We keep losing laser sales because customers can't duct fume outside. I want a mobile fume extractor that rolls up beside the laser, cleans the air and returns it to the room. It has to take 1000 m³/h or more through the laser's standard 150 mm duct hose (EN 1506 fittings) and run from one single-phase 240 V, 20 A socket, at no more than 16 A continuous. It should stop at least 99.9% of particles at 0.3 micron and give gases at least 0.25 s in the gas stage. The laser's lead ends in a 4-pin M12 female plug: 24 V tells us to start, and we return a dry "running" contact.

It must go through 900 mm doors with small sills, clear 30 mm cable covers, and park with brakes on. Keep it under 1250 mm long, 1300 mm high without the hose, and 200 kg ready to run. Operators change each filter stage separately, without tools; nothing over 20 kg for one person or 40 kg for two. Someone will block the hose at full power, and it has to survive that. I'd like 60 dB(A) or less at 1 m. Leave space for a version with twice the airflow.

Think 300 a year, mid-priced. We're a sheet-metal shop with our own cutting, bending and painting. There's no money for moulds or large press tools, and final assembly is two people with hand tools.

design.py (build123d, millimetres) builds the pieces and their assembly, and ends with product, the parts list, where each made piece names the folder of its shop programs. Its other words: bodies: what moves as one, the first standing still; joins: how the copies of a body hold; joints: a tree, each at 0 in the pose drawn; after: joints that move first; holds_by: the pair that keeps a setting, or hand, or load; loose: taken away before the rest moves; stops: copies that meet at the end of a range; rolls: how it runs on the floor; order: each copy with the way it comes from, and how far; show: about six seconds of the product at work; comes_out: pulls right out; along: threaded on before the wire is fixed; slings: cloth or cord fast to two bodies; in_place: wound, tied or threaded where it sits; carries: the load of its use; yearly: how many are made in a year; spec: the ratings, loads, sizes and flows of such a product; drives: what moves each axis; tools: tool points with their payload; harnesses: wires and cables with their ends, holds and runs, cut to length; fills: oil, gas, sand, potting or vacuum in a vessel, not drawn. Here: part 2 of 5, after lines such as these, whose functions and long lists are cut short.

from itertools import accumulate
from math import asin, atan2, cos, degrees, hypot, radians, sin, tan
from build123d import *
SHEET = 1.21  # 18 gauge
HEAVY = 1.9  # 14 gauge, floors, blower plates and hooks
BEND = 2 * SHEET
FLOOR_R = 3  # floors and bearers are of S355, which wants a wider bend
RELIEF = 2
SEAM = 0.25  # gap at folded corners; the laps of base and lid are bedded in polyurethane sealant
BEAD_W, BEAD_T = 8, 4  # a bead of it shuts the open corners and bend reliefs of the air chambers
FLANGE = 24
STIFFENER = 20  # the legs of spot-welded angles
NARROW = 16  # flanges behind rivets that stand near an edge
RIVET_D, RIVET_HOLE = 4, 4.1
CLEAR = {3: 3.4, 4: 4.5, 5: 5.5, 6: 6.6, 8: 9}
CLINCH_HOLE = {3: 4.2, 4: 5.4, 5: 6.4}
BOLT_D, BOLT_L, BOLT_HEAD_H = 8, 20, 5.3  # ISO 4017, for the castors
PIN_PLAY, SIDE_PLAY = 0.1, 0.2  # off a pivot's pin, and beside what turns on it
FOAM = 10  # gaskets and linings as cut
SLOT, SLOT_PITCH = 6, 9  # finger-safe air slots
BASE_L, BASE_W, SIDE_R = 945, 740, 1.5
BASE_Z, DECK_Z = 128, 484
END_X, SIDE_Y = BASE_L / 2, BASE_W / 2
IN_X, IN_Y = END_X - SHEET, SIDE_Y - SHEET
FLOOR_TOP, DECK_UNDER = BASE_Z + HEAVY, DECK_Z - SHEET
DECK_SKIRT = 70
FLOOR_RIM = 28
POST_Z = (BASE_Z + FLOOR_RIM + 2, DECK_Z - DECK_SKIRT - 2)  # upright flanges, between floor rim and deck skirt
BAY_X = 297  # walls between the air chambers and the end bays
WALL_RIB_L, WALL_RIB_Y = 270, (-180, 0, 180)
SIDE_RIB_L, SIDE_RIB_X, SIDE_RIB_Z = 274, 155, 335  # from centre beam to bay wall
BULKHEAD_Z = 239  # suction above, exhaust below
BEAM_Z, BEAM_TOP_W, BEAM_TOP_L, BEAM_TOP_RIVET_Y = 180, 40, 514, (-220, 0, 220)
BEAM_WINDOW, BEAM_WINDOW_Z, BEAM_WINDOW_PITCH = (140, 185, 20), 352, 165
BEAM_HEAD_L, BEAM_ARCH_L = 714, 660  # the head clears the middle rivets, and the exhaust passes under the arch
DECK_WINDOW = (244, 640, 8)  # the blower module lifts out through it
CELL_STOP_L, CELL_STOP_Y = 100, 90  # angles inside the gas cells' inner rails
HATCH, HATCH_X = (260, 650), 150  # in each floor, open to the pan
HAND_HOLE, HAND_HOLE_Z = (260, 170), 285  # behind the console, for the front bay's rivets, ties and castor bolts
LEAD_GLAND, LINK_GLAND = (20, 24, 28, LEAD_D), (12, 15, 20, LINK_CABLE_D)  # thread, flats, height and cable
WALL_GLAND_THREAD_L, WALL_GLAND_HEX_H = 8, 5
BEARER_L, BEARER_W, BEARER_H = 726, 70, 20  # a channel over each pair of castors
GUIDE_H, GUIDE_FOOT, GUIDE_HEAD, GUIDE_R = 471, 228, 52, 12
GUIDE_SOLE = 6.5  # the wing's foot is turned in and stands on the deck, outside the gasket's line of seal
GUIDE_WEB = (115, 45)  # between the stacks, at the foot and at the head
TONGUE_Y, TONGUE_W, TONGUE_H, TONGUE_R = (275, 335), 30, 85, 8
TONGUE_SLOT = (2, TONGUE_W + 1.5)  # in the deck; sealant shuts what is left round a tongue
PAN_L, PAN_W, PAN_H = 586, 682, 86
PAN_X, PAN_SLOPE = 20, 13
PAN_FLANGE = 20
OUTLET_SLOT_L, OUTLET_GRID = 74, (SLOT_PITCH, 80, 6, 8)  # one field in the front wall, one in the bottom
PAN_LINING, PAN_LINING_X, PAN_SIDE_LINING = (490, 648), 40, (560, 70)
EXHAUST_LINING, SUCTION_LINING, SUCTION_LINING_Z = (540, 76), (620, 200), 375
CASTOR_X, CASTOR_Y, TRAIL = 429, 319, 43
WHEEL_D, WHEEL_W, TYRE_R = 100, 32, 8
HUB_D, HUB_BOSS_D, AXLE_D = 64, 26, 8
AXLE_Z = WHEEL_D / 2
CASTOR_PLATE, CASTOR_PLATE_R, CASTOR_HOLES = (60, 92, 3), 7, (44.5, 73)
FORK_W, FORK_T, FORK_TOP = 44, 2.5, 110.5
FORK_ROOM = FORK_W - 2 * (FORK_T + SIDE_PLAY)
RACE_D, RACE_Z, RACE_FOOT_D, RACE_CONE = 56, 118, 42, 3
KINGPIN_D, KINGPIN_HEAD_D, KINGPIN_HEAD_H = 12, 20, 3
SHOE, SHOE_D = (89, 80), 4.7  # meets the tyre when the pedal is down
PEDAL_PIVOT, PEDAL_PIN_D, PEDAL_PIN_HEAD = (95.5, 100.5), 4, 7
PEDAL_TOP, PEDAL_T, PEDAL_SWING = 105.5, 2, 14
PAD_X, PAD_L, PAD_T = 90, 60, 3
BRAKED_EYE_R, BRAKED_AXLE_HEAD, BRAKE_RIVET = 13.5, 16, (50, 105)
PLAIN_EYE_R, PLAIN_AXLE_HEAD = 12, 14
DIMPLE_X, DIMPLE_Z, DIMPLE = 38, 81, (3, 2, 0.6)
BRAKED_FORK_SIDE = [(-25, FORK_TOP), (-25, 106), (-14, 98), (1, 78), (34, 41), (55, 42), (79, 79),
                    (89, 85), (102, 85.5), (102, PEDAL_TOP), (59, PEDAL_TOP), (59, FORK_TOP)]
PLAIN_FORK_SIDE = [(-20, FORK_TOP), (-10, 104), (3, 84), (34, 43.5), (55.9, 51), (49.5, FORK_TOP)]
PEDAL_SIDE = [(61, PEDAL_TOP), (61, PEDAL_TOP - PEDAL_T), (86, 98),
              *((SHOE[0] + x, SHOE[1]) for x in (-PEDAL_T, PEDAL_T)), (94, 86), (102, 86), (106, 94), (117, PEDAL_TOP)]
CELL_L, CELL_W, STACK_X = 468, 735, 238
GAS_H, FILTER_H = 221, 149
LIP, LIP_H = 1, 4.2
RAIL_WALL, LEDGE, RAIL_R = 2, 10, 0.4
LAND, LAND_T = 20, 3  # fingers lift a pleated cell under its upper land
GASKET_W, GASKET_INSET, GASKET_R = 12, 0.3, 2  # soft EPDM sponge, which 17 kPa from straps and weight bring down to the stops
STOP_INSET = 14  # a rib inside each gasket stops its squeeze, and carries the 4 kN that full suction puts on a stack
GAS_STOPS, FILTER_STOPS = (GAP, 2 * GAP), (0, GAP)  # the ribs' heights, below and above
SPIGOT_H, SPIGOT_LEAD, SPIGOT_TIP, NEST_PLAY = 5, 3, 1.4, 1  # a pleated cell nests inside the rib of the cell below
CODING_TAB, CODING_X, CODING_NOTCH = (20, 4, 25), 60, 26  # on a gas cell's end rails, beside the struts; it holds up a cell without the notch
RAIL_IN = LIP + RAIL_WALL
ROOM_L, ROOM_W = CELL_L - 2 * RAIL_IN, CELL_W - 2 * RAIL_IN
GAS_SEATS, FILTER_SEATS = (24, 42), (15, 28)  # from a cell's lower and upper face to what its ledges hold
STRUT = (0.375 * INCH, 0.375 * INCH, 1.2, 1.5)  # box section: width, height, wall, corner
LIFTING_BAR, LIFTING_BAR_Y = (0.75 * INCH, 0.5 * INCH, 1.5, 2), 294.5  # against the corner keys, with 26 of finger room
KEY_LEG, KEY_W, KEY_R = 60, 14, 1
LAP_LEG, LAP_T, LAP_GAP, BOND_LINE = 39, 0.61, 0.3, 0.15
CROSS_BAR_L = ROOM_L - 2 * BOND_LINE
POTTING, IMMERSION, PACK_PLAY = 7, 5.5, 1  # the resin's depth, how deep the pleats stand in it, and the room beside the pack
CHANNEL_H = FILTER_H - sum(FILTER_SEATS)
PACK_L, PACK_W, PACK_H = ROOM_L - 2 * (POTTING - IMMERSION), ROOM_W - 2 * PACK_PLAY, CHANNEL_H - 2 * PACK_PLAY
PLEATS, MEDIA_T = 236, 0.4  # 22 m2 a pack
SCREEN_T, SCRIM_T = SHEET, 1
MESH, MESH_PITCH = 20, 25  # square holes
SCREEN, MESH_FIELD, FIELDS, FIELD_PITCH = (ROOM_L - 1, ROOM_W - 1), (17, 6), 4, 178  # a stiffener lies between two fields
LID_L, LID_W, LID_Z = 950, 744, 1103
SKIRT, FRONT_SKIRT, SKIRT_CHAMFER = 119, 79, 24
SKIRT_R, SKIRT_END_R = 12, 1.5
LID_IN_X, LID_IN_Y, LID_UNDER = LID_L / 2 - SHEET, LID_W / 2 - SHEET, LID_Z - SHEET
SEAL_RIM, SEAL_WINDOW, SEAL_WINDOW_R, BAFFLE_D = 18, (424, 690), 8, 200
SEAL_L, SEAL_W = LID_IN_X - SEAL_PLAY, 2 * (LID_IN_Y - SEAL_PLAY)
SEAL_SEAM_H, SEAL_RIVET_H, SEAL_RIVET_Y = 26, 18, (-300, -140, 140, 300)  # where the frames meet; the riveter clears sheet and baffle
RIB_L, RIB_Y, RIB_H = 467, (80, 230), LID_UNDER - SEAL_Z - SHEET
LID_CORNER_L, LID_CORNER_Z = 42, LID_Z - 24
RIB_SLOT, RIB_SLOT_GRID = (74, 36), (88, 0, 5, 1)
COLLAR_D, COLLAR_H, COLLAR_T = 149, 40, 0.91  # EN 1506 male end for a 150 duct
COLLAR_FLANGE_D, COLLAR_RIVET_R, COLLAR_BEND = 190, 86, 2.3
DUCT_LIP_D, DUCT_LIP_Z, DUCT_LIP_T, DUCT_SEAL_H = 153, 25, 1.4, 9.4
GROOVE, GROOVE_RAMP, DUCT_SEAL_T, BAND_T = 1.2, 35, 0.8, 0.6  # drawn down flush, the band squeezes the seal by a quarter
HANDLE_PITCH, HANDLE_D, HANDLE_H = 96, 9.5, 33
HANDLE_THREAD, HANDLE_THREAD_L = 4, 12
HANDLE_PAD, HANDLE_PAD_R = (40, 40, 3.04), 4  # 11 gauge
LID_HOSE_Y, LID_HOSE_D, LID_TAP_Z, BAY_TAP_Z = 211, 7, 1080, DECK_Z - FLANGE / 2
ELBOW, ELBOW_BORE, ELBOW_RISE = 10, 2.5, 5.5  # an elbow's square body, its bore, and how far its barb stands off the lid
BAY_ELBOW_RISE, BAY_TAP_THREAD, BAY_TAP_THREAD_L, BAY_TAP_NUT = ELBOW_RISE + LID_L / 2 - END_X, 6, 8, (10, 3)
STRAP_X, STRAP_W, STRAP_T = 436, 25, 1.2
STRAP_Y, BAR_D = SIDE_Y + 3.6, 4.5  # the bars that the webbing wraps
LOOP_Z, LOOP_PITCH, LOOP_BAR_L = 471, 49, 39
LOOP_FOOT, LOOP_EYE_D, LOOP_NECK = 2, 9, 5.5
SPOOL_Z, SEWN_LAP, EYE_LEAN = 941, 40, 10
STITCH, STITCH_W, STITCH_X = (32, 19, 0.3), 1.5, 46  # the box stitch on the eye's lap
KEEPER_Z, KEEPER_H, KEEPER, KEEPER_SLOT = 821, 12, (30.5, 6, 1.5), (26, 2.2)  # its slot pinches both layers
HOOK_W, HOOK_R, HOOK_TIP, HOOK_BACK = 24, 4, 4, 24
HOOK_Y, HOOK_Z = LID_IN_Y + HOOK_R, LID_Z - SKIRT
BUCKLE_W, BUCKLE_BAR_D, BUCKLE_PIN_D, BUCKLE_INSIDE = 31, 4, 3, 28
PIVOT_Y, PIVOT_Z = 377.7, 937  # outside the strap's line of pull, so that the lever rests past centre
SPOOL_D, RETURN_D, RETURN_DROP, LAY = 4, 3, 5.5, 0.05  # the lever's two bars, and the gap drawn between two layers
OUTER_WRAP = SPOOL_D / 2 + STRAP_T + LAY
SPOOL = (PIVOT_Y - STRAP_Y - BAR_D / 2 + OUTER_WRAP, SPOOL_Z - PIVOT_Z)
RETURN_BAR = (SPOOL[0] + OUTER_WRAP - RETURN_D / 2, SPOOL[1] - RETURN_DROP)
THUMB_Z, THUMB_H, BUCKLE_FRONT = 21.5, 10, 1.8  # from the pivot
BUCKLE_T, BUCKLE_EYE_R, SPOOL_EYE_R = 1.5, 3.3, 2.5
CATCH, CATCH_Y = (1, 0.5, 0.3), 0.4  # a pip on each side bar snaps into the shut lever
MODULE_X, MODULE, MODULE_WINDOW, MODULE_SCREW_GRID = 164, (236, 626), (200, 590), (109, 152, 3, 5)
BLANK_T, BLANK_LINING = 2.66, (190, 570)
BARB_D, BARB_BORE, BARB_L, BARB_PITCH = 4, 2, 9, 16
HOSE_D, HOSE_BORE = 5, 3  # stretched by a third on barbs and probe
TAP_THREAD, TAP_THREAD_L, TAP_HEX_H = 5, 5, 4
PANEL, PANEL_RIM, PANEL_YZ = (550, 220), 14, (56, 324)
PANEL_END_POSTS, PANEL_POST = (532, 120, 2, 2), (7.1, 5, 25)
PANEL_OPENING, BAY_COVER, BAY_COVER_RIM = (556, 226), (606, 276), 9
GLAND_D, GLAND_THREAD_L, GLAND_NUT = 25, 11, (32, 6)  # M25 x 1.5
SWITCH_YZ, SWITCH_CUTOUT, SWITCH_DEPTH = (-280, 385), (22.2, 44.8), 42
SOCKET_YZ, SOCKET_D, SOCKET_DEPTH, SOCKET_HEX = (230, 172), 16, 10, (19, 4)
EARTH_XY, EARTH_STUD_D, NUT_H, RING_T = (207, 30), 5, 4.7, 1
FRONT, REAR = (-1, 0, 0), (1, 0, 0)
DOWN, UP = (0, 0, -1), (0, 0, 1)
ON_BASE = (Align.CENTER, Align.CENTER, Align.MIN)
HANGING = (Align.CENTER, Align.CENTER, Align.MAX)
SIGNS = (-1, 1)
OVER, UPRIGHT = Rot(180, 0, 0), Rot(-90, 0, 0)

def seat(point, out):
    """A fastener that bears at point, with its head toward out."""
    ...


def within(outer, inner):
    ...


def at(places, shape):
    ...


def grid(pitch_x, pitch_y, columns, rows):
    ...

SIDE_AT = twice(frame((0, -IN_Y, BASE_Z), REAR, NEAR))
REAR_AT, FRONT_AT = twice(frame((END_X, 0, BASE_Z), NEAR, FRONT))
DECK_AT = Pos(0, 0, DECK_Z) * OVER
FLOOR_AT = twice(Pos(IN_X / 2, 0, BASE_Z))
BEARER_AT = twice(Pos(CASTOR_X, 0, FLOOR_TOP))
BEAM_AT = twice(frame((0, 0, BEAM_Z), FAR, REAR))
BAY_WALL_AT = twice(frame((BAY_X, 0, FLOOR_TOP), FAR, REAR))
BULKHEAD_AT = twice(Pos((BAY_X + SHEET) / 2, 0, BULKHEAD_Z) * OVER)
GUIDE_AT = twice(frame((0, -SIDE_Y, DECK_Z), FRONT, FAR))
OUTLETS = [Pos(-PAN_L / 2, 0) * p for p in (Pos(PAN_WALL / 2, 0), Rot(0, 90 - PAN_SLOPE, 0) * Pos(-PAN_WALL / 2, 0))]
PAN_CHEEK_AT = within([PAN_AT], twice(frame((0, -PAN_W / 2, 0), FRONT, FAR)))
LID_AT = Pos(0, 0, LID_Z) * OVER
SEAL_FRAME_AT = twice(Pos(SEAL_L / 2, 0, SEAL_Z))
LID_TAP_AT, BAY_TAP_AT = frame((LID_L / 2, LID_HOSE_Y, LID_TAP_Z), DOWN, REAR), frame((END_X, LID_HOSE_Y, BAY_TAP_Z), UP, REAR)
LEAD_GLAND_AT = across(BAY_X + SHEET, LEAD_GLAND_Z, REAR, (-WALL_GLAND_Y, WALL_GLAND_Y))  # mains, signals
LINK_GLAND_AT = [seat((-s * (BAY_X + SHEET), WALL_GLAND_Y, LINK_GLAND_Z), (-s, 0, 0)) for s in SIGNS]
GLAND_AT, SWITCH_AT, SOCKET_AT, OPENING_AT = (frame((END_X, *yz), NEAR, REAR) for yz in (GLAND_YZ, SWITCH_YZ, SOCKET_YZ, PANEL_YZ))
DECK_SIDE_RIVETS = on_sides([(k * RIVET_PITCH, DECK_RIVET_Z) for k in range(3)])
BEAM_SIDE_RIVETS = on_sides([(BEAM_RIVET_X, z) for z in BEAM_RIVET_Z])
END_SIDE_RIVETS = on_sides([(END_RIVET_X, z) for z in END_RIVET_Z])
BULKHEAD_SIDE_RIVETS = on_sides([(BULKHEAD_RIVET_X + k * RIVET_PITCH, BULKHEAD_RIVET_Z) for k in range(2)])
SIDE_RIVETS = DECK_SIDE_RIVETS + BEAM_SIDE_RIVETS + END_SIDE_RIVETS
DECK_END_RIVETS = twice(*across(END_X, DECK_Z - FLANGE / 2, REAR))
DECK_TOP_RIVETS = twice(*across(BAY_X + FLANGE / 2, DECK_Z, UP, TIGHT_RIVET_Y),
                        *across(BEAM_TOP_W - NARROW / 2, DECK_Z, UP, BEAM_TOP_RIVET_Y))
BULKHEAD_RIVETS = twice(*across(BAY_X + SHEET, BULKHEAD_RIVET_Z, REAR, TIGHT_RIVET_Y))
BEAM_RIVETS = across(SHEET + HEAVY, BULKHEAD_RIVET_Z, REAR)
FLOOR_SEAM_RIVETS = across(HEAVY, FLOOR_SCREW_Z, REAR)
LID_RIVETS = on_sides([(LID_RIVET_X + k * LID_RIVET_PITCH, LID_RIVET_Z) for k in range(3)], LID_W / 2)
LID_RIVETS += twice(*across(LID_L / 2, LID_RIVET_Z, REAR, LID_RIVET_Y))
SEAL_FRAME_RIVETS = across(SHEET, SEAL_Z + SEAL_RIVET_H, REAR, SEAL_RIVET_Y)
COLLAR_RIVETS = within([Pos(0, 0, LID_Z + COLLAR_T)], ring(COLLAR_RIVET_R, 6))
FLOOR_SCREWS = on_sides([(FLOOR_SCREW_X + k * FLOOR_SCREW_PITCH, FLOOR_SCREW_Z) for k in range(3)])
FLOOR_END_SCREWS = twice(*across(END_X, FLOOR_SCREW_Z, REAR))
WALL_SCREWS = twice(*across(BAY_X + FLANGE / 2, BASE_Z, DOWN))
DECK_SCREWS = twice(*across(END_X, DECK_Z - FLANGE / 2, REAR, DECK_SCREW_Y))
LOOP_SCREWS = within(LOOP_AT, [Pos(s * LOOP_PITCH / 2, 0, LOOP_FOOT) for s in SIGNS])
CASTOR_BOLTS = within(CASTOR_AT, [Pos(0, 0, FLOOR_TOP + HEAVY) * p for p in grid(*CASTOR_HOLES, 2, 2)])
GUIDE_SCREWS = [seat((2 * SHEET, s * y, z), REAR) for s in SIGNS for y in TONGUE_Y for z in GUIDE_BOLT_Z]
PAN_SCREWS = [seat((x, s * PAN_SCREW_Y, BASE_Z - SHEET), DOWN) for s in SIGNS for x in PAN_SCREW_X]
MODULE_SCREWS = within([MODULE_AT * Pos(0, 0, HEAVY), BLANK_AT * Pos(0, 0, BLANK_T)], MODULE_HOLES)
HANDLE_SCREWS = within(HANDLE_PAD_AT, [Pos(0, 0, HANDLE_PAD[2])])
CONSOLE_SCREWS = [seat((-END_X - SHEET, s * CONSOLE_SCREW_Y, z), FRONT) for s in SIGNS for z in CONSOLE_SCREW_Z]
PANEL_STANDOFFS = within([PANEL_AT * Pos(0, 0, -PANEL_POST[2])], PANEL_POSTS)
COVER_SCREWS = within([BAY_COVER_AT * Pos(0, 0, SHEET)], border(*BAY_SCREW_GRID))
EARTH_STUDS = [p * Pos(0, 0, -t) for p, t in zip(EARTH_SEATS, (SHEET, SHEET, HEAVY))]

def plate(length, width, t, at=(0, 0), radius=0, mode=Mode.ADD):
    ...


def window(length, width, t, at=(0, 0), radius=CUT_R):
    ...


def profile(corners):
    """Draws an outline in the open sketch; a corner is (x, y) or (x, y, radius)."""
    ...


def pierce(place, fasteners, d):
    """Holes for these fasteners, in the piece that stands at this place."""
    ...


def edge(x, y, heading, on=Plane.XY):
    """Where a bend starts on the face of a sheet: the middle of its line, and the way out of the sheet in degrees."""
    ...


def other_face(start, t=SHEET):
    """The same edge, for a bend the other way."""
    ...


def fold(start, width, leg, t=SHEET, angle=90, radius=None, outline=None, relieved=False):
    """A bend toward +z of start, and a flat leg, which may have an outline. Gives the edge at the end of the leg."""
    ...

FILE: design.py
def tray(length, width, side_h, end_h, t=SHEET, cut_back=0, radius=None, inner_h=None):
    """A sheet with four flanges toward +z, by its outside sizes. At -x the side flanges may be cut back, and the end may have its own height."""
    outer = (radius or t) + t
    flat_l, flat_w = length - 2 * outer, width - 2 * outer
    plate(flat_l, flat_w, t)
    for s, height in zip(SIGNS, (inner_h or end_h, end_h)):
        fold(edge(cut_back / 2, s * flat_w / 2, 90 * s), flat_l - 2 * SEAM - cut_back, side_h - outer, t, radius=radius)
        fold(edge(s * flat_l / 2, 0, 90 - 90 * s), flat_w - 2 * SEAM, height - outer, t, radius=radius)


def side_flanges(low, high, relieved=True):
    """The flanges by which a cross wall meets both side panels."""
    for s in SIGNS:
        fold(edge(s * (IN_Y - BEND), (low + high) / 2, 90 - 90 * s), high - low, NARROW - BEND, relieved=relieved)


# Base


def make_side_panel():
    height = DECK_Z - BASE_Z
    with BuildPart() as part:
        plate(BASE_L, height, SHEET, (0, height / 2), SIDE_R)
        pierce(SIDE_AT[0], SIDE_RIVETS + BULKHEAD_SIDE_RIVETS, RIVET_HOLE)
        pierce(SIDE_AT[0], FLOOR_SCREWS, CLEAR[5])
        pierce(SIDE_AT[0], LOOP_SCREWS, CLEAR[4])
    return part.part


def end_panel(place):
    height = DECK_Z - BASE_Z
    plate(2 * (IN_Y - SEAM), height, SHEET, (0, height / 2))
    side_flanges(*(z - BASE_Z for z in POST_Z))
    pierce(place, END_SIDE_RIVETS + DECK_END_RIVETS, RIVET_HOLE)
    pierce(place, FLOOR_END_SCREWS + DECK_SCREWS, CLEAR[5])


def make_front_panel():
    with BuildPart() as part:
        end_panel(FRONT_AT)
        window(*HAND_HOLE, SHEET, (0, HAND_HOLE_Z - BASE_Z))
        pierce(FRONT_AT, CONSOLE_SCREWS, CLINCH_HOLE[5])
    return part.part


def make_rear_panel():
    with BuildPart() as part:
        end_panel(REAR_AT)
        window(*PANEL_OPENING, SHEET, (-PANEL_YZ[0], PANEL_YZ[1] - BASE_Z))
        window(*SWITCH_CUTOUT, SHEET, (-SWITCH_YZ[0], SWITCH_YZ[1] - BASE_Z), 0)
        pierce(REAR_AT, [GLAND_AT], GLAND_D + 2 * SIDE_PLAY)
        pierce(REAR_AT, [SOCKET_AT], SOCKET_D + 2 * SIDE_PLAY)
        pierce(REAR_AT, [BAY_TAP_AT], CLEAR[BAY_TAP_THREAD])
        pierce(REAR_AT, COVER_SCREWS, CLINCH_HOLE[5])
        pierce(REAR_AT, EARTH_STUDS[1:2], EARTH_STUD_D)
    return part.part


def make_deck():
    with BuildPart() as part:
        tray(2 * IN_X, 2 * IN_Y, DECK_SKIRT, FLANGE)
        with BuildSketch(), GridLocations(2 * MODULE_X, 0, 2, 1):
            RectangleRounded(*DECK_WINDOW)
        extrude(amount=SHEET, mode=Mode.SUBTRACT)
        with BuildSketch(), Locations(*((0, s * y) for s in SIGNS for y in TONGUE_Y)), GridLocations(3 * SHEET, 0, 2, 1):
            Rectangle(*TONGUE_SLOT)
        extrude(amount=SHEET, mode=Mode.SUBTRACT)
        pierce(DECK_AT, DECK_SIDE_RIVETS + DECK_END_RIVETS + DECK_TOP_RIVETS, RIVET_HOLE)
        pierce(DECK_AT, LOOP_SCREWS, CLINCH_HOLE[4])
        pierce(DECK_AT, DECK_SCREWS, CLINCH_HOLE[5])
        pierce(DECK_AT, [BAY_TAP_AT], CLEAR[BAY_TAP_THREAD])
    return part.part


def make_cell_stop():  # keeps a stack from sliding away from the guides
    return angle_strip(CELL_STOP_L, NARROW, HEAVY)


def make_floor():
    with BuildPart() as part:
        tray(IN_X, 2 * IN_Y, FLOOR_RIM, FLOOR_RIM, HEAVY, radius=FLOOR_R)
        window(*HATCH, HEAVY, (HATCH_X - IN_X / 2, 0))
        pierce(FLOOR_AT[0], FLOOR_SEAM_RIVETS, RIVET_HOLE)
        pierce(FLOOR_AT[0], FLOOR_SCREWS + FLOOR_END_SCREWS + PAN_SCREWS, CLINCH_HOLE[5])
        pierce(FLOOR_AT[0], WALL_SCREWS, CLEAR[5])
        pierce(FLOOR_AT[0], CASTOR_BOLTS, CLEAR[BOLT_D])
    return part.part


def make_castor_bearer():
    """Spot welded to the floor in two rows at a pitch of 50, it keeps a castor that meets a sill from bending the floor."""
    outer = FLOOR_R + HEAVY
    with BuildPart() as part:
        plate(BEARER_W - 2 * outer, BEARER_L, HEAVY)
        for s in SIGNS:
            fold(edge(s * (BEARER_W / 2 - outer), 0, 90 - 90 * s), BEARER_L, BEARER_H - outer, HEAVY, radius=FLOOR_R)
        pierce(BEARER_AT[0], CASTOR_BOLTS, CLEAR[BOLT_D])
    return part.part


def make_centre_beam():
    """Its top flange carries the deck, and so does a lug between the tongues of each guide."""
    height, post = DECK_UNDER - BEND - BEAM_Z, POST_Z[1] - BEAM_Z
    lug_y, lug_w = sum(TONGUE_Y) / 2, TONGUE_Y[1] - TONGUE_Y[0] - TONGUE_W - 2 * RELIEF
    with BuildPart() as part:
        plate(2 * (IN_Y - BEND), post, SHEET, (0, post / 2))
        plate(BEAM_HEAD_L, height, SHEET, (0, height / 2))
        window(BEAM_ARCH_L, 2 * (BULKHEAD_Z - FLANGE - BEAM_Z), SHEET)
        for s in SIGNS:
            plate(lug_w, 2 * BEND, SHEET, (s * lug_y, height))
        side_flanges(0, post, relieved=False)
        fold(edge(0, height, 90), BEAM_TOP_L, BEAM_TOP_W - BEND)
        with BuildSketch(), Locations((0, BEAM_WINDOW_Z - BEAM_Z)), GridLocations(BEAM_WINDOW_PITCH, 0, 3, 1):
            RectangleRounded(*BEAM_WINDOW)
        extrude(amount=SHEET, mode=Mode.SUBTRACT)
        pierce(BEAM_AT[0], BEAM_SIDE_RIVETS + BEAM_RIVETS + DECK_TOP_RIVETS, RIVET_HOLE)
        pierce(BEAM_AT[0], GUIDE_SCREWS, CLEAR[5])
    return part.part


def bay_wall(place):
    height, width = DECK_UNDER - FLOOR_TOP, 2 * (IN_Y - HEAVY - SEAM)
    low, high = (z - FLOOR_TOP for z in POST_Z)
    plate(width, height - 2 * BEND, SHEET, (0, height / 2))
    plate(2 * (IN_Y - SHEET - SEAM), height - BEND - high, SHEET, (0, (height - BEND + high) / 2))
    side_flanges(low, high)
    fold(edge(0, BEND, -90), width - 2 * FLOOR_R, FLANGE - BEND)
    fold(edge(0, height - BEND, 90), 2 * (IN_Y - BEND - SEAM), FLANGE - BEND)
    pierce(place, BULKHEAD_RIVETS + DECK_TOP_RIVETS, RIVET_HOLE)
    pierce(place, WALL_SCREWS, CLINCH_HOLE[5])
    pierce(place, LINK_GLAND_AT, LINK_GLAND[0] + SIDE_PLAY)


def make_bay_wall():
    with BuildPart() as part:
        bay_wall(BAY_WALL_AT[0])
        pierce(BAY_WALL_AT[0], LEAD_GLAND_AT, LEAD_GLAND[0] + SIDE_PLAY)
        pierce(BAY_WALL_AT[0], PANEL_STANDOFFS, PANEL_POST[0])
    return part.part


def make_front_bay_wall():
    with BuildPart() as part:
        bay_wall(BAY_WALL_AT[1])
    return part.part


def make_wall_stiffener():  # holds a bay wall against the vacuum
    return angle_strip(WALL_RIB_L, STIFFENER, SHEET)


def make_side_stiffener():  # holds a side panel against the vacuum
    return angle_strip(SIDE_RIB_L, STIFFENER, SHEET)


def make_bulkhead():
    """A window for one blower module; the two bulkheads take the six blowers of the largest version."""
    with BuildPart() as part:
        tray(BAY_X - SHEET, 2 * IN_Y, FLANGE, FLANGE, HEAVY, cut_back=NARROW - SHEET - 2 * HEAVY)
        window(*MODULE_WINDOW, HEAVY, (MODULE_X - BULKHEAD_AT[0].position.X, 0))
        pierce(BULKHEAD_AT[0], BULKHEAD_SIDE_RIVETS + BULKHEAD_RIVETS + BEAM_RIVETS, RIVET_HOLE)
        pierce(BULKHEAD_AT[0], MODULE_SCREWS, CLINCH_HOLE[5])
    return part.part


def make_bulkhead_bead():
    """Sealant all round a bulkhead, gunned in through the deck's window."""
    half = [(BAY_X, IN_Y), (NARROW, IN_Y), (NARROW, IN_Y - SHEET), (SHEET, IN_Y - SHEET, SHEET)]
    with BuildPart() as part:
        with BuildSketch():
            profile(half + [(x, -y, *radius) for x, y, *radius in reversed(half)])
        extrude(amount=BEAD_T)
        window(BAY_X - SHEET - 2 * BEAD_W, 2 * (IN_Y - BEAD_W), BEAD_T, ((BAY_X + SHEET) / 2, 0))
    return part.part


def corner_bead(length, rim_t, rim_h, radius):
    """Sealant in the corner of bay wall and side panel; it starts in the fold of deck or floor, and steps over that rim."""
    with BuildPart() as part:
        with BuildSketch():
            profile([(rim_t, 0, radius), (BEAD_W, 0), (BEAD_W, length), (0, length), (0, rim_h - rim_t), (rim_t, rim_h - rim_t)])
        extrude(amount=BEAD_T / 2, both=True)
    return part.part


def make_upper_bead():
    return corner_bead(DECK_UNDER - BULKHEAD_Z - BEAD_T, SHEET, DECK_SKIRT, SHEET)


def make_lower_bead():
    return corner_bead(BULKHEAD_Z - FLANGE - FLOOR_TOP, HEAVY, FLOOR_RIM, FLOOR_R)


def make_left_guide():
    """A web between the stacks, whose two tongues bolt to the centre beams, and a tapered wing beside the stack, which props it on the deck."""
    root, height = SHEET + BEND, GUIDE_H - BEND
    foot, head = (w - BEND for w in GUIDE_WEB)
    low, tip = height / 2, height / 2 + BEND + TONGUE_H
    web = [(0, low), (0, -low), (head, -low, GUIDE_R), (foot, low)]
    for y in TONGUE_Y:
        outer, inner = (SIDE_Y - BEND - y + s * TONGUE_W / 2 for s in SIGNS)
        web += [(inner, low), (inner, tip, TONGUE_R), (outer, tip, TONGUE_R), (outer, low)]
    with BuildPart() as part:
        with BuildSketch():
            profile([(root, BEND), (GUIDE_FOOT, BEND), (GUIDE_HEAD, GUIDE_H, GUIDE_R), (root, GUIDE_H)])
        extrude(amount=SHEET)
        fold(edge(root, BEND + low, 180), height, foot, outline=web)
        fold(edge((root + GUIDE_FOOT) / 2, BEND, -90), GUIDE_FOOT - root - RELIEF, GUIDE_SOLE - BEND)
        pierce(GUIDE_AT[0], GUIDE_SCREWS, CLEAR[5])
    return part.part


def mirrored(shape):
    with BuildPart() as part:
        add(shape)
        mirror(about=Plane.YZ, mode=Mode.REPLACE)
    return part.part


def make_right_guide():
    return mirrored(make_left_guide())


def make_exhaust_pan():
    turn = 90 - PAN_SLOPE
    flat_l = PAN_L - 2 * BEND * tan(radians(turn / 2))
    slant = (PAN_H - SEAM - BEND + SHEET * cos(radians(turn))) / sin(radians(turn))
    with BuildPart() as part:
        plate(flat_l, PAN_W, SHEET)
        for s in SIGNS:
            fold(edge(s * flat_l / 2, 0, 90 - 90 * s), PAN_W, slant, angle=turn)
        with BuildSketch(*OUTLETS), GridLocations(*OUTLET_GRID):
            Rectangle(SLOT, OUTLET_SLOT_L)
        extrude(amount=SHEET, mode=Mode.SUBTRACT)
    return part.part


def make_near_pan_cheek():
    """Three flanges turn inward to be spot welded to the pan; the top one turns outward for the screws."""
    slope, low, high = radians(PAN_SLOPE), SHEET + BEND, PAN_H - BEND
    foot, head = (PAN_L / 2 + y * tan(slope) - low / cos(slope) for y in (low, high))
    with BuildPart() as part:
        with BuildSketch():
            Polygon((-foot, low), (foot, low), (head, high), (-head, high), align=None)
        extrude(amount=SHEET)
        fold(edge(0, low, -90), 2 * (foot - SEAM), NARROW - BEND)
        for s in SIGNS:
            fold(edge(s * (foot + head) / 2, (low + high) / 2, 90 - s * (90 + PAN_SLOPE)), high - low, NARROW - BEND)
        fold(other_face(edge(0, high, 90)), 2 * (head - SEAM), PAN_FLANGE - SHEET)
        pierce(PAN_CHEEK_AT[0], PAN_SCREWS, CLEAR[5])
    return part.part


def make_far_pan_cheek():
    return mirrored(make_near_pan_cheek())


def pad(length, width, t=FOAM):
    with BuildPart() as part:
        plate(length, width, t, radius=2)
    return part.part


def make_pan_lining():
    return pad(*PAN_LINING)


def make_pan_side_lining():
    return pad(*PAN_SIDE_LINING)


def make_exhaust_lining():
    return pad(*EXHAUST_LINING)


def make_suction_lining():
    return pad(*SUCTION_LINING)


def make_blank_lining():
    return pad(*BLANK_LINING)


def make_wall_gland(d, flats, height, cable_d):
    """Seals a cable through a bay wall. Its rubber insert is drawn shut, as part of the body"""
    with BuildPart() as part:
        Cylinder((flats - SIDE_PLAY) / 2, height, align=ON_BASE)
        fillet(part.edges().sort_by(Axis.Z)[-1], d / 4)
        hexagon(flats, WALL_GLAND_HEX_H)
        hexagon(flats, height / 4, height / 2)
        Cylinder(d / 2, WALL_GLAND_THREAD_L, align=HANGING)
        Hole(cable_d / 2)
    return part.part


# Castors: the origin lies on the floor under the kingpin, and the wheel trails toward +x


def make_castor_plate():
    with BuildPart() as part:
        with BuildSketch(Plane.XY.offset(BASE_Z)):
            RectangleRounded(*CASTOR_PLATE[:2], CASTOR_PLATE_R)
            with Locations(*grid(*CASTOR_HOLES, 2, 2)):
                Circle(CLEAR[BOLT_D] / 2, mode=Mode.SUBTRACT)
        extrude(amount=-CASTOR_PLATE[2])
        with Locations((0, 0, RACE_Z)):
            Cylinder(RACE_D / 2, BASE_Z - RACE_Z, align=ON_BASE)
        with Locations((0, 0, FORK_TOP - FORK_T - PIN_PLAY)):
            Cylinder((KINGPIN_D - PIN_PLAY) / 2, BASE_Z - FORK_TOP, align=ON_BASE)
            Cylinder(KINGPIN_HEAD_D / 2, KINGPIN_HEAD_H, align=HANGING)
    return part.part


def cross_pin(x, z, d, head):
    """A pin through both legs of a fork, with a low head outside each."""
    with Locations(Pos(x, 0, z) * Rot(90, 0, 0)):
        Cylinder(d / 2, FORK_W)
        with Locations(Pos(0, 0, FORK_W / 2), OVER * Pos(0, 0, FORK_W / 2)):
            Cone(head / 2, head * 0.38, head / 7, align=ON_BASE)


def fork(side, eye_r):
    """A pressed fork with this side view, a round nose and the lower ball race."""
    with BuildSketch(Plane.XZ) as legs:
        Polygon(*side, align=None)
        with Locations((TRAIL, AXLE_Z)):
            Circle(eye_r)
    extrude(legs.sketch, FORK_W, both=True)
    for width, height, mode in ((FORK_W, BASE_Z, Mode.INTERSECT), (FORK_W - 2 * FORK_T, FORK_TOP - FORK_T, Mode.SUBTRACT)):
        with BuildSketch() as plan:
            SlotCenterPoint((WHEEL_D, 0), (0, 0), width)
        extrude(plan.sketch, height, dir=UP, mode=mode)
    with Locations((0, 0, FORK_TOP)):
        Cone(RACE_FOOT_D / 2, RACE_D / 2, RACE_CONE, align=ON_BASE)
    with Locations((0, 0, RACE_Z)):
        Cylinder(RACE_D / 2, RACE_Z - FORK_TOP - RACE_CONE, align=HANGING)
        Hole(KINGPIN_D / 2, RACE_Z - FORK_TOP + FORK_T)


def make_braked_fork():
    with BuildPart() as part:
        fork(BRAKED_FORK_SIDE, BRAKED_EYE_R)
        cross_pin(TRAIL, AXLE_Z, AXLE_D - PIN_PLAY, BRAKED_AXLE_HEAD)
        cross_pin(*PEDAL_PIVOT, PEDAL_PIN_D - PIN_PLAY, PEDAL_PIN_HEAD)
        cross_pin(*BRAKE_RIVET, PEDAL_PIN_D, PEDAL_PIN_HEAD)
    return part.part


def make_plain_fork():
    with BuildPart() as part:
        fork(PLAIN_FORK_SIDE, PLAIN_EYE_R)
        cross_pin(TRAIL, AXLE_Z, AXLE_D - PIN_PLAY, PLAIN_AXLE_HEAD)
        with Locations(*(seat((DIMPLE_X, s * FORK_W / 2, DIMPLE_Z), (0, s, 0)) for s in SIGNS)):
            Cone(*DIMPLE, align=ON_BASE)
    return part.part


def make_brake_pedal():
    with BuildPart() as part:
        with BuildSketch(Plane.XZ):
            Polygon(*PEDAL_SIDE, align=None)
            with Locations(PEDAL_PIVOT):
                Circle(PEDAL_PIN_D / 2, mode=Mode.SUBTRACT)
        extrude(amount=FORK_ROOM / 2, both=True)
        with Locations((PEDAL_PIVOT[0], 0, PEDAL_TOP - PEDAL_T)):
            Box(WHEEL_D, FORK_ROOM - 2 * PEDAL_T, WHEEL_D, align=HANGING, mode=Mode.SUBTRACT)
        with Locations(Pos(SHOE[0], 0, SHOE[1]) * Rot(90, 0, 0)):
            Cylinder(SHOE_D / 2, FORK_ROOM)
    return part.part


def make_pedal_pad():
    with BuildPart() as part:
        with BuildSketch(Plane.XY.offset(PEDAL_TOP)), Locations((PAD_X, 0)):
            RectangleRounded(PAD_L, FORK_ROOM, PEDAL_T)
        extrude(amount=PAD_T)
    return part.part


def make_castor_wheel():
    with BuildPart() as part:
        Cylinder(HUB_D / 2, WHEEL_W)
        with Locations(Pos(0, 0, WHEEL_W / 2), OVER * Pos(0, 0, WHEEL_W / 2)):
            Cone(HUB_D / 2, HUB_BOSS_D / 2, (FORK_ROOM - WHEEL_W) / 2, align=ON_BASE)
        Hole(AXLE_D / 2)
    return part.part


def make_castor_tyre():
    with BuildPart() as part:
        Cylinder(WHEEL_D / 2, WHEEL_W)
        fillet(part.edges().filter_by(GeomType.CIRCLE), TYRE_R)
        Hole(HUB_D / 2)
    return part.part


# Filter cells


def rail_half(ledge_z, stop_h):
    """One edge of the section: a lip, the gasket's land with its stop rib (or else a spigot), and an inner ledge."""
    inside, spigot = STOP_INSET + RAIL_WALL, STOP_INSET + RAIL_WALL + NEST_PLAY
    if stop_h:
        proud = [(STOP_INSET, 0), (STOP_INSET, -stop_h), (inside, -stop_h), (inside, 0), (LAND, 0)]
    else:
        proud = [(spigot, 0), (spigot, SPIGOT_LEAD - SPIGOT_H), (LAND - SPIGOT_TIP, -SPIGOT_H), (LAND, -SPIGOT_H)]
    land = [(LIP, LIP_H), (0, LIP_H), (0, 0), *proud, (LAND, LAND_T), (RAIL_IN, LAND_T)]
    ledge = [(RAIL_IN, ledge_z - RAIL_WALL), (RAIL_IN + LEDGE, ledge_z - RAIL_WALL), (RAIL_IN + LEDGE, ledge_z)]
    return [(*corner, RAIL_R) for corner in land + ledge] + [(RAIL_IN, ledge_z)]


def rail_section(height, seats, stops):
    """The extruded frame of a cell."""
    lower, upper = map(rail_half, seats, stops)
    return lower + [(y, height - z, *radius) for y, z, *radius in reversed(upper)]


def rail(length, height, seats, stops):
    with BuildPart() as part:
        with BuildSketch(Plane.YZ):
            profile(rail_section(height, seats, stops))
        extrude(amount=length / 2, both=True)
        with BuildSketch():
            Trapezoid(length, 2 * LAND, 45, align=(Align.CENTER, Align.MIN))
        extrude(amount=2 * height, both=True, mode=Mode.INTERSECT)
    return part.part


def make_gas_side_rail():
    return rail(CELL_L, GAS_H, GAS_SEATS, GAS_STOPS)


def make_gas_end_rail():
    return rail(CELL_W, GAS_H, GAS_SEATS, GAS_STOPS)


def make_filter_side_rail():
    return rail(CELL_L, FILTER_H, FILTER_SEATS, FILTER_STOPS)


def make_prefilter_end_rail():
    return rail(CELL_W, FILTER_H, FILTER_SEATS, FILTER_STOPS)


def make_hepa_end_rail():
    """The same rail, with a notch in its lower land and spigot that lets the gas cell's coding tab through."""
    with BuildPart() as part:
        add(make_prefilter_end_rail())
        with Locations((CODING_X, STOP_INSET, 0)):
            Box(CODING_NOTCH, LAND, 4 * LAND_T, align=(Align.CENTER, Align.MIN, Align.CENTER), mode=Mode.SUBTRACT)
    return part.part


def cross_bar(width, height, wall, radius):
    """A box section from one end rail to the other; its ends lie behind their lands."""
    with BuildPart() as part:
        with BuildSketch(Plane.YZ):
            RectangleRounded(width, height, radius)
            RectangleRounded(width - 2 * wall, height - 2 * wall, radius - wall, mode=Mode.SUBTRACT)
        extrude(amount=CROSS_BAR_L / 2, both=True)
    return part.part


def make_cell_strut():  # holds the end rails apart against the vacuum
    return cross_bar(*STRUT)


def make_lifting_bar():  # two people lift a gas cell by these
    return cross_bar(*LIFTING_BAR)


def make_coding_tab():  # keeps a prefilter out of a HEPA cell's place
    with BuildPart() as part:
        Box(*CODING_TAB, align=(Align.CENTER, Align.MIN, Align.MIN))
    return part.part


def make_corner_key():
    with BuildPart() as part:
        with BuildSketch() as outline:
            Rectangle(KEY_LEG, KEY_W, align=Align.MIN)
            Rectangle(KEY_W, KEY_LEG, align=Align.MIN)
            fillet(outline.vertices(), KEY_R)
        extrude(amount=HEAVY)
    return part.part


def angle_strip(length, leg, t):
    """An equal angle along y, with its outside corner at the origin and its legs toward +x and +z."""
    with BuildPart() as part:
        plate(leg - 2 * t, length, t, (leg / 2 + t, 0))
        fold(edge(2 * t, 0, 180), length, leg - 2 * t, t)
    return part.part


def make_corner_lap():
    return angle_strip(FILTER_H - 2 * (LIP_H + LAP_GAP), LAP_LEG, LAP_T)


def make_gas_corner_lap():
    return angle_strip(GAS_H - 2 * (LIP_H + LAP_GAP), LAP_LEG, LAP_T)


def pleats():
    """Draws the folded paper in the open sketch."""
    pitch, half, top = PACK_W / PLEATS, PACK_W / 2, PACK_H / 2
    folds = [k * pitch - half for k in range(PLEATS)]
    upper = [p for y in folds for p in ((y + MEDIA_T, top), (y + pitch / 2, MEDIA_T - top), (y + pitch - MEDIA_T, top))]
    lower = [p for y in folds[1:] for p in ((y - pitch / 2 + MEDIA_T, -top), (y, top - MEDIA_T), (y + pitch / 2 - MEDIA_T, -top))]
    Polygon((-half, top), (-half, -top), *lower, (half, -top), (half, top), *reversed(upper), align=None)


def make_pleat_pack():
    with BuildPart() as part:
        with BuildSketch(Plane.YZ.offset(-PACK_L / 2)):
            pleats()
        extrude(amount=PACK_L)
    return part.part


def make_potting():  # fills the trough between an end rail's ledges; the open ends of the pleats stand in it
    with BuildPart() as part:
        plate(ROOM_W, CHANNEL_H, POTTING)
        with BuildSketch(Plane.XY.offset(POTTING - IMMERSION)):
            pleats()
        extrude(amount=POTTING, mode=Mode.SUBTRACT)
    return part.part


def make_side_potting():  # beds the outermost pleat on a side rail
    with BuildPart() as part:
        plate(ROOM_L - 2 * POTTING, CHANNEL_H, PACK_PLAY)
    return part.part

def make_bed_screen():
    holes = at(within(grid(0, FIELD_PITCH, 1, FIELDS), grid(MESH_PITCH, MESH_PITCH, *MESH_FIELD)), Wire.make_rect(MESH, MESH))
    with BuildPart() as part:
        extrude(Face(Wire.make_rect(*SCREEN), holes), SCREEN_T, dir=UP)
    return part.part


def make_screen_stiffener():
    return angle_strip(ROOM_L - 2 * LEDGE - 4, STIFFENER, SCREEN_T)


def make_scrim():
    return pad(ROOM_L, ROOM_W, SCRIM_T)


def make_cell_gasket():
    length, width = CELL_L - 2 * GASKET_INSET, CELL_W - 2 * GASKET_INSET
    with BuildPart() as part:
        plate(length, width, FOAM, radius=1)
        window(length - 2 * GASKET_W, width - 2 * GASKET_W, FOAM, radius=GASKET_R)
    return part.part


# Lid


def make_lid():
    flat_l, flat_w, half, inside = LID_L - 2 * BEND, LID_W - 2 * BEND, LID_L / 2, LID_IN_Y - SEAM
    deep, short = SKIRT - BEND, FRONT_SKIRT - BEND
    with BuildPart() as part:
        plate(flat_l, flat_w, SHEET)
        for s, end in zip(SIGNS, (short, deep)):
            skirt = [(0, s * half), (short, s * half, SKIRT_R), (deep, s * (half - SKIRT_CHAMFER), SKIRT_END_R),
                     (deep, -s * half, SKIRT_END_R), (0, -s * half)]
            fold(edge(0, s * flat_w / 2, 90 * s), flat_l - 2 * SEAM, deep, outline=skirt[::-s])
            fold(edge(s * flat_l / 2, 0, 90 - 90 * s), flat_w - 2 * SEAM, end,
                 outline=[(0, -inside), (end, -inside), (end, inside), (0, inside)])
        Hole(COLLAR_D / 2 - COLLAR_T)
        pierce(LID_AT, LID_RIVETS + COLLAR_RIVETS, RIVET_HOLE)
        pierce(LID_AT, HANDLE_SCREWS, CLEAR[4])
        pierce(LID_AT, [LID_TAP_AT], CLINCH_HOLE[TAP_THREAD])
    return part.part


def make_sealing_frame():
    """Carries the gasket for one stack, and bears on its stop rib. A half-round baffle under the collar takes the jet and its sparks off the pleats."""
    with BuildPart() as part:
        tray(SEAL_L, SEAL_W, SEAL_RIM, SEAL_RIM, inner_h=SEAL_SEAM_H)
        with BuildSketch() as opening:
            with Locations((STACK_X - SEAL_L / 2, 0)):
                Rectangle(*SEAL_WINDOW)
            with Locations((-SEAL_L / 2, 0)):
                Circle(BAFFLE_D / 2, mode=Mode.SUBTRACT)
            fillet([corner for corner in opening.vertices() if abs(corner.Y) > SEAL_WINDOW_R], SEAL_WINDOW_R)
        extrude(amount=SHEET, mode=Mode.SUBTRACT)
        pierce(SEAL_FRAME_AT[0], LID_RIVETS + SEAL_FRAME_RIVETS, RIVET_HOLE)
    return part.part


def make_lid_bead():
    """Sealant in the gap between the skirts and the sealing frames, and in the frames' open corners."""
    height = BEND + BEAD_T
    with BuildPart() as part:
        plate(2 * LID_IN_X, 2 * LID_IN_Y, height)
        with BuildSketch(), GridLocations(SEAL_L, 0, 2, 1):
            Rectangle(SEAL_L, SEAL_W - 2 * BEND)
            Rectangle(SEAL_L - 2 * BEND, SEAL_W)
        extrude(amount=height, mode=Mode.SUBTRACT)
    return part.part


def make_lid_rib():  # carries the lid's top against the vacuum
    with BuildPart() as part:
        plate(RIB_L, RIB_H - 2 * BEND, SHEET)
        for s in SIGNS:
            fold(edge(0, s * (RIB_H / 2 - BEND), 90 * s), RIB_L, NARROW - BEND)
        with BuildSketch(), GridLocations(*RIB_SLOT_GRID):
            SlotOverall(*RIB_SLOT)
        extrude(amount=SHEET, mode=Mode.SUBTRACT)
    return part.part


def make_lid_corner():  # ties two skirts together and shuts the seam between them
    return angle_strip(LID_CORNER_L, STIFFENER, SHEET)


def make_lid_hook():
    with BuildPart() as part:
        plate(HOOK_BACK, HOOK_W, HEAVY, (-HOOK_BACK / 2, 0))
        fold(edge(0, 0, 0), HOOK_W, HOOK_TIP, HEAVY, 180, HOOK_R)
    return part.part


def sleeve(outside, bore, height):
    with BuildPart() as part:
        with BuildSketch():
            Circle(outside / 2)
            Circle(bore / 2, mode=Mode.SUBTRACT)
        extrude(amount=height)
    return part.part


def collar_line():
    """The middle of the collar's wall, from its turned-in rim, through the seal's groove, to the edge of its flange."""
    wall, foot = (COLLAR_D - COLLAR_T) / 2, COLLAR_T / 2
    top, ramp = COLLAR_H - foot, GROOVE / tan(radians(GROOVE_RAMP))
    low, high = DUCT_LIP_Z - SIDE_PLAY, DUCT_LIP_Z + DUCT_SEAL_H + SIDE_PLAY
    groove = [(wall, high + ramp), (wall - GROOVE, high), (wall - GROOVE, low), (wall, low - ramp)]
    with BuildLine(mode=Mode.PRIVATE) as middle:
        FilletPolyline((wall - COLLAR_BEND - 1, top), (wall, top), *groove, (wall, foot), (COLLAR_FLANGE_D / 2, foot), radius=COLLAR_BEND)
    return middle.wire()


def make_inlet_collar():
    middle = collar_line()
    with BuildPart() as part:
        with BuildSketch(Plane.XZ):
            trace(middle, COLLAR_T)
        revolve(axis=Axis.Z)
        pierce(Pos(0, 0, LID_Z), COLLAR_RIVETS, RIVET_HOLE)
    return part.part


def make_duct_seal():
    with BuildPart() as part:
        Cylinder(COLLAR_D / 2 - GROOVE + DUCT_SEAL_T, DUCT_SEAL_H, align=ON_BASE)
        with Locations((0, 0, 0), (0, 0, DUCT_SEAL_H - DUCT_LIP_T)):
            Cylinder(DUCT_LIP_D / 2, DUCT_LIP_T, align=ON_BASE)
        Hole(COLLAR_D / 2 - GROOVE)
    return part.part


def make_seal_band():
    return sleeve(COLLAR_D, COLLAR_D - 2 * BAND_T, DUCT_SEAL_H - 2 * DUCT_LIP_T)


def make_handle():
    half, top = HANDLE_PITCH / 2, HANDLE_H - HANDLE_D / 2
    with BuildPart() as part:
        with BuildLine(Plane.YZ):
            FilletPolyline((-half, 0), (-half, top), (half, top), (half, 0), radius=HANDLE_D)
        with BuildSketch(), Locations((0, -half)):
            Circle(HANDLE_D / 2)
        sweep()
        with GridLocations(0, HANDLE_PITCH, 1, 2):
            Hole(HANDLE_THREAD / 2, HANDLE_THREAD_L)
    return part.part


def make_handle_pad():  # spreads a push on a handle's foot into the lid
    with BuildPart() as part:
        plate(*HANDLE_PAD, radius=HANDLE_PAD_R)
        Hole(CLEAR[HANDLE_THREAD] / 2)
    return part.part


def hose_elbow(rise, d, length, inner_barb=0):
    """A hose elbow that stands on a wall at z = 0, with its barb along x. Its thread may end in a second barb."""
    with BuildPart() as part:
        plate(ELBOW, ELBOW, rise + BARB_D, radius=1)
        Cylinder(d / 2, length, align=HANGING)
        Cylinder(BARB_D / 2, length + inner_barb, align=HANGING)
        with Locations(seat((0, 0, rise), REAR)):
            Cylinder(BARB_D / 2, ELBOW / 2 + BARB_L, align=ON_BASE)
            Cylinder(BARB_BORE / 2, ELBOW / 2 + BARB_L, align=ON_BASE, mode=Mode.SUBTRACT)
        with Locations((0, 0, -length - inner_barb)):
            Cylinder(ELBOW_BORE / 2, length + inner_barb + rise + BARB_BORE, align=ON_BASE, mode=Mode.SUBTRACT)
    return part.part


def make_lid_tap():  # takes the pressure under the lid, in still air far from the collar's jet
    return hose_elbow(ELBOW_RISE, TAP_THREAD, TAP_THREAD_L)


def make_bay_tap():  # the lid's hose pulls off its barb, and goes with the lid
    return hose_elbow(BAY_ELBOW_RISE, BAY_TAP_THREAD, BAY_TAP_THREAD_L, BARB_L)


def make_lid_hose():  # drawn as cut; the barbs stretch its ends
    return sleeve(LID_HOSE_D, HOSE_BORE, LID_TAP_Z - BAY_TAP_Z - ELBOW)


# Straps


def make_strap_loop():
    rise = STRAP_Y - SIDE_Y
    with BuildPart() as part:
        with BuildSketch():
            with GridLocations(LOOP_PITCH, 0, 2, 1):
                Circle(LOOP_EYE_D / 2)
            with GridLocations(LOOP_BAR_L, 0, 2, 1):
                Rectangle(LOOP_PITCH - LOOP_BAR_L, LOOP_NECK)
        extrude(amount=LOOP_FOOT)
        with Locations(Pos(0, 0, rise) * Rot(0, 90, 0)):
            Cylinder(BAR_D / 2, LOOP_BAR_L)
        with GridLocations(LOOP_PITCH, 0, 2, 1):
            Hole(CLEAR[4] / 2)
    return part.part


def make_strap():
    """Webbing along +x, with a sewn eye round the strap loop. It passes over the lever's spool, round the return bar,
    and back over the spool under the loaded turn, which locks it; the tail runs down into the keeper."""
    length, wrap, lean = SPOOL_Z - LOOP_Z, BAR_D / 2, radians(EYE_LEAN)
    slant = (BAR_D - (BAR_D + STRAP_T) * (1 - cos(lean))) / sin(lean)
    aside = RETURN_BAR[0] - SPOOL[0]
    span = hypot(aside, RETURN_DROP)
    cross = asin(((SPOOL_D + RETURN_D) / 2 + STRAP_T) / span)
    turn = 180 + degrees(cross - atan2(aside, RETURN_DROP))
    tail = SPOOL_Z - KEEPER_Z + KEEPER_H / 2 + SEWN_LAP
    with BuildPart() as part:
        plate(length, STRAP_W, STRAP_T, (length / 2, 0))
        eye = fold(edge(0, 0, 180), STRAP_W, slant, STRAP_T, 180 + EYE_LEAN, wrap)
        fold(other_face(eye, STRAP_T), STRAP_W, SEWN_LAP, STRAP_T, EYE_LEAN, wrap)
        over = fold(edge(length, 0, 0), STRAP_W, RETURN_DROP, STRAP_T, 180, OUTER_WRAP)
        back = fold(over, STRAP_W, span * cos(cross), STRAP_T, turn, RETURN_D / 2)
        fold(other_face(back, STRAP_T), STRAP_W, tail, STRAP_T, turn, SPOOL_D / 2)
    return part.part


def make_eye_stitch():  # the thread is drawn only on the lap's face
    length, width, proud = STITCH
    with BuildPart() as part:
        plate(*STITCH)
        window(length - 2 * STITCH_W, width - 2 * STITCH_W, proud, radius=0)
    return part.part


def make_strap_keeper():
    with BuildPart() as part:
        with BuildSketch():
            RectangleRounded(*KEEPER)
            Rectangle(*KEEPER_SLOT, mode=Mode.SUBTRACT)
        extrude(amount=KEEPER_H / 2, both=True)
    return part.part


def make_buckle_frame():
    """Two side bars, each with a pivot pin and a catch, and the cross bar that hangs in the lid's hook. The origin is the lever's pivot."""
    bar_y, bar_z = PIVOT_Y - HOOK_Y, HOOK_Z - HOOK_R + BUCKLE_BAR_D / 2 - PIVOT_Z
    back, top, shoulder = bar_y + BUCKLE_BAR_D / 2 + SIDE_PLAY, bar_z + 2 * BUCKLE_T, THUMB_Z + THUMB_H / 2 + BUCKLE_T
    pins = [seat((s * BUCKLE_INSIDE / 2, 0, 0), (-s, 0, 0)) for s in SIGNS]
    with BuildPart() as part:
        with BuildSketch(Plane.YZ):
            Polygon((-BUCKLE_FRONT, 0), (back, 0), (back, top), (0, top), (-BUCKLE_FRONT, shoulder), align=None)
            Circle(BUCKLE_EYE_R)
        extrude(amount=BUCKLE_W / 2, both=True)
        Box(STRAP_W, BUCKLE_W, 2 * top, mode=Mode.SUBTRACT)
        Box(BUCKLE_INSIDE, BUCKLE_W, 2 * shoulder, mode=Mode.SUBTRACT)
        with Locations(Pos(0, bar_y, bar_z) * Rot(0, 90, 0)):
            Cylinder(BUCKLE_BAR_D / 2, BUCKLE_W)
        with Locations(*pins):
            Cylinder((BUCKLE_PIN_D - PIN_PLAY) / 2, BUCKLE_T - SIDE_PLAY, align=ON_BASE)
        with Locations(*within([Pos(0, CATCH_Y, THUMB_Z)], pins)):
            Cone(*CATCH, align=ON_BASE)
    return part.part


def make_buckle_lever():
    """Two cheeks, spool, return bar and thumb plate. Open, the webbing hangs from the return bar and its tail is pulled snug.
    The first 30 degrees of shutting lock it on the spool, and the rest wind in 13; gaskets and webbing take 11."""
    top, width = THUMB_Z + THUMB_H / 2, BUCKLE_INSIDE - SIDE_PLAY
    with BuildPart() as part:
        with BuildSketch(Plane.YZ):
            Polygon((-BUCKLE_FRONT, 0), (0, -BUCKLE_PIN_D), RETURN_BAR, (RETURN_BAR[0] + RETURN_D / 2, 0),
                    (BUCKLE_FRONT, top), (-BUCKLE_FRONT, top), align=None)
            with Locations(SPOOL, RETURN_BAR):
                Circle(SPOOL_EYE_R)
            Circle(BUCKLE_EYE_R)
            Circle(BUCKLE_PIN_D / 2, mode=Mode.SUBTRACT)
            with Locations((CATCH_Y, THUMB_Z)):
                Circle(CATCH[0] - PIN_PLAY, mode=Mode.SUBTRACT)
        extrude(amount=width / 2, both=True)
        Box(STRAP_W + 2 * SIDE_PLAY, BUCKLE_W, 2 * top, mode=Mode.SUBTRACT)
        for bar, d in ((SPOOL, SPOOL_D), (RETURN_BAR, RETURN_D)):
            with Locations(Pos(0, *bar) * Rot(0, 90, 0)):
                Cylinder(d / 2, width)
        with Locations((0, -BUCKLE_FRONT - BUCKLE_T / 2, THUMB_Z)):
            Box(BUCKLE_W, BUCKLE_T, THUMB_H)
    return part.part
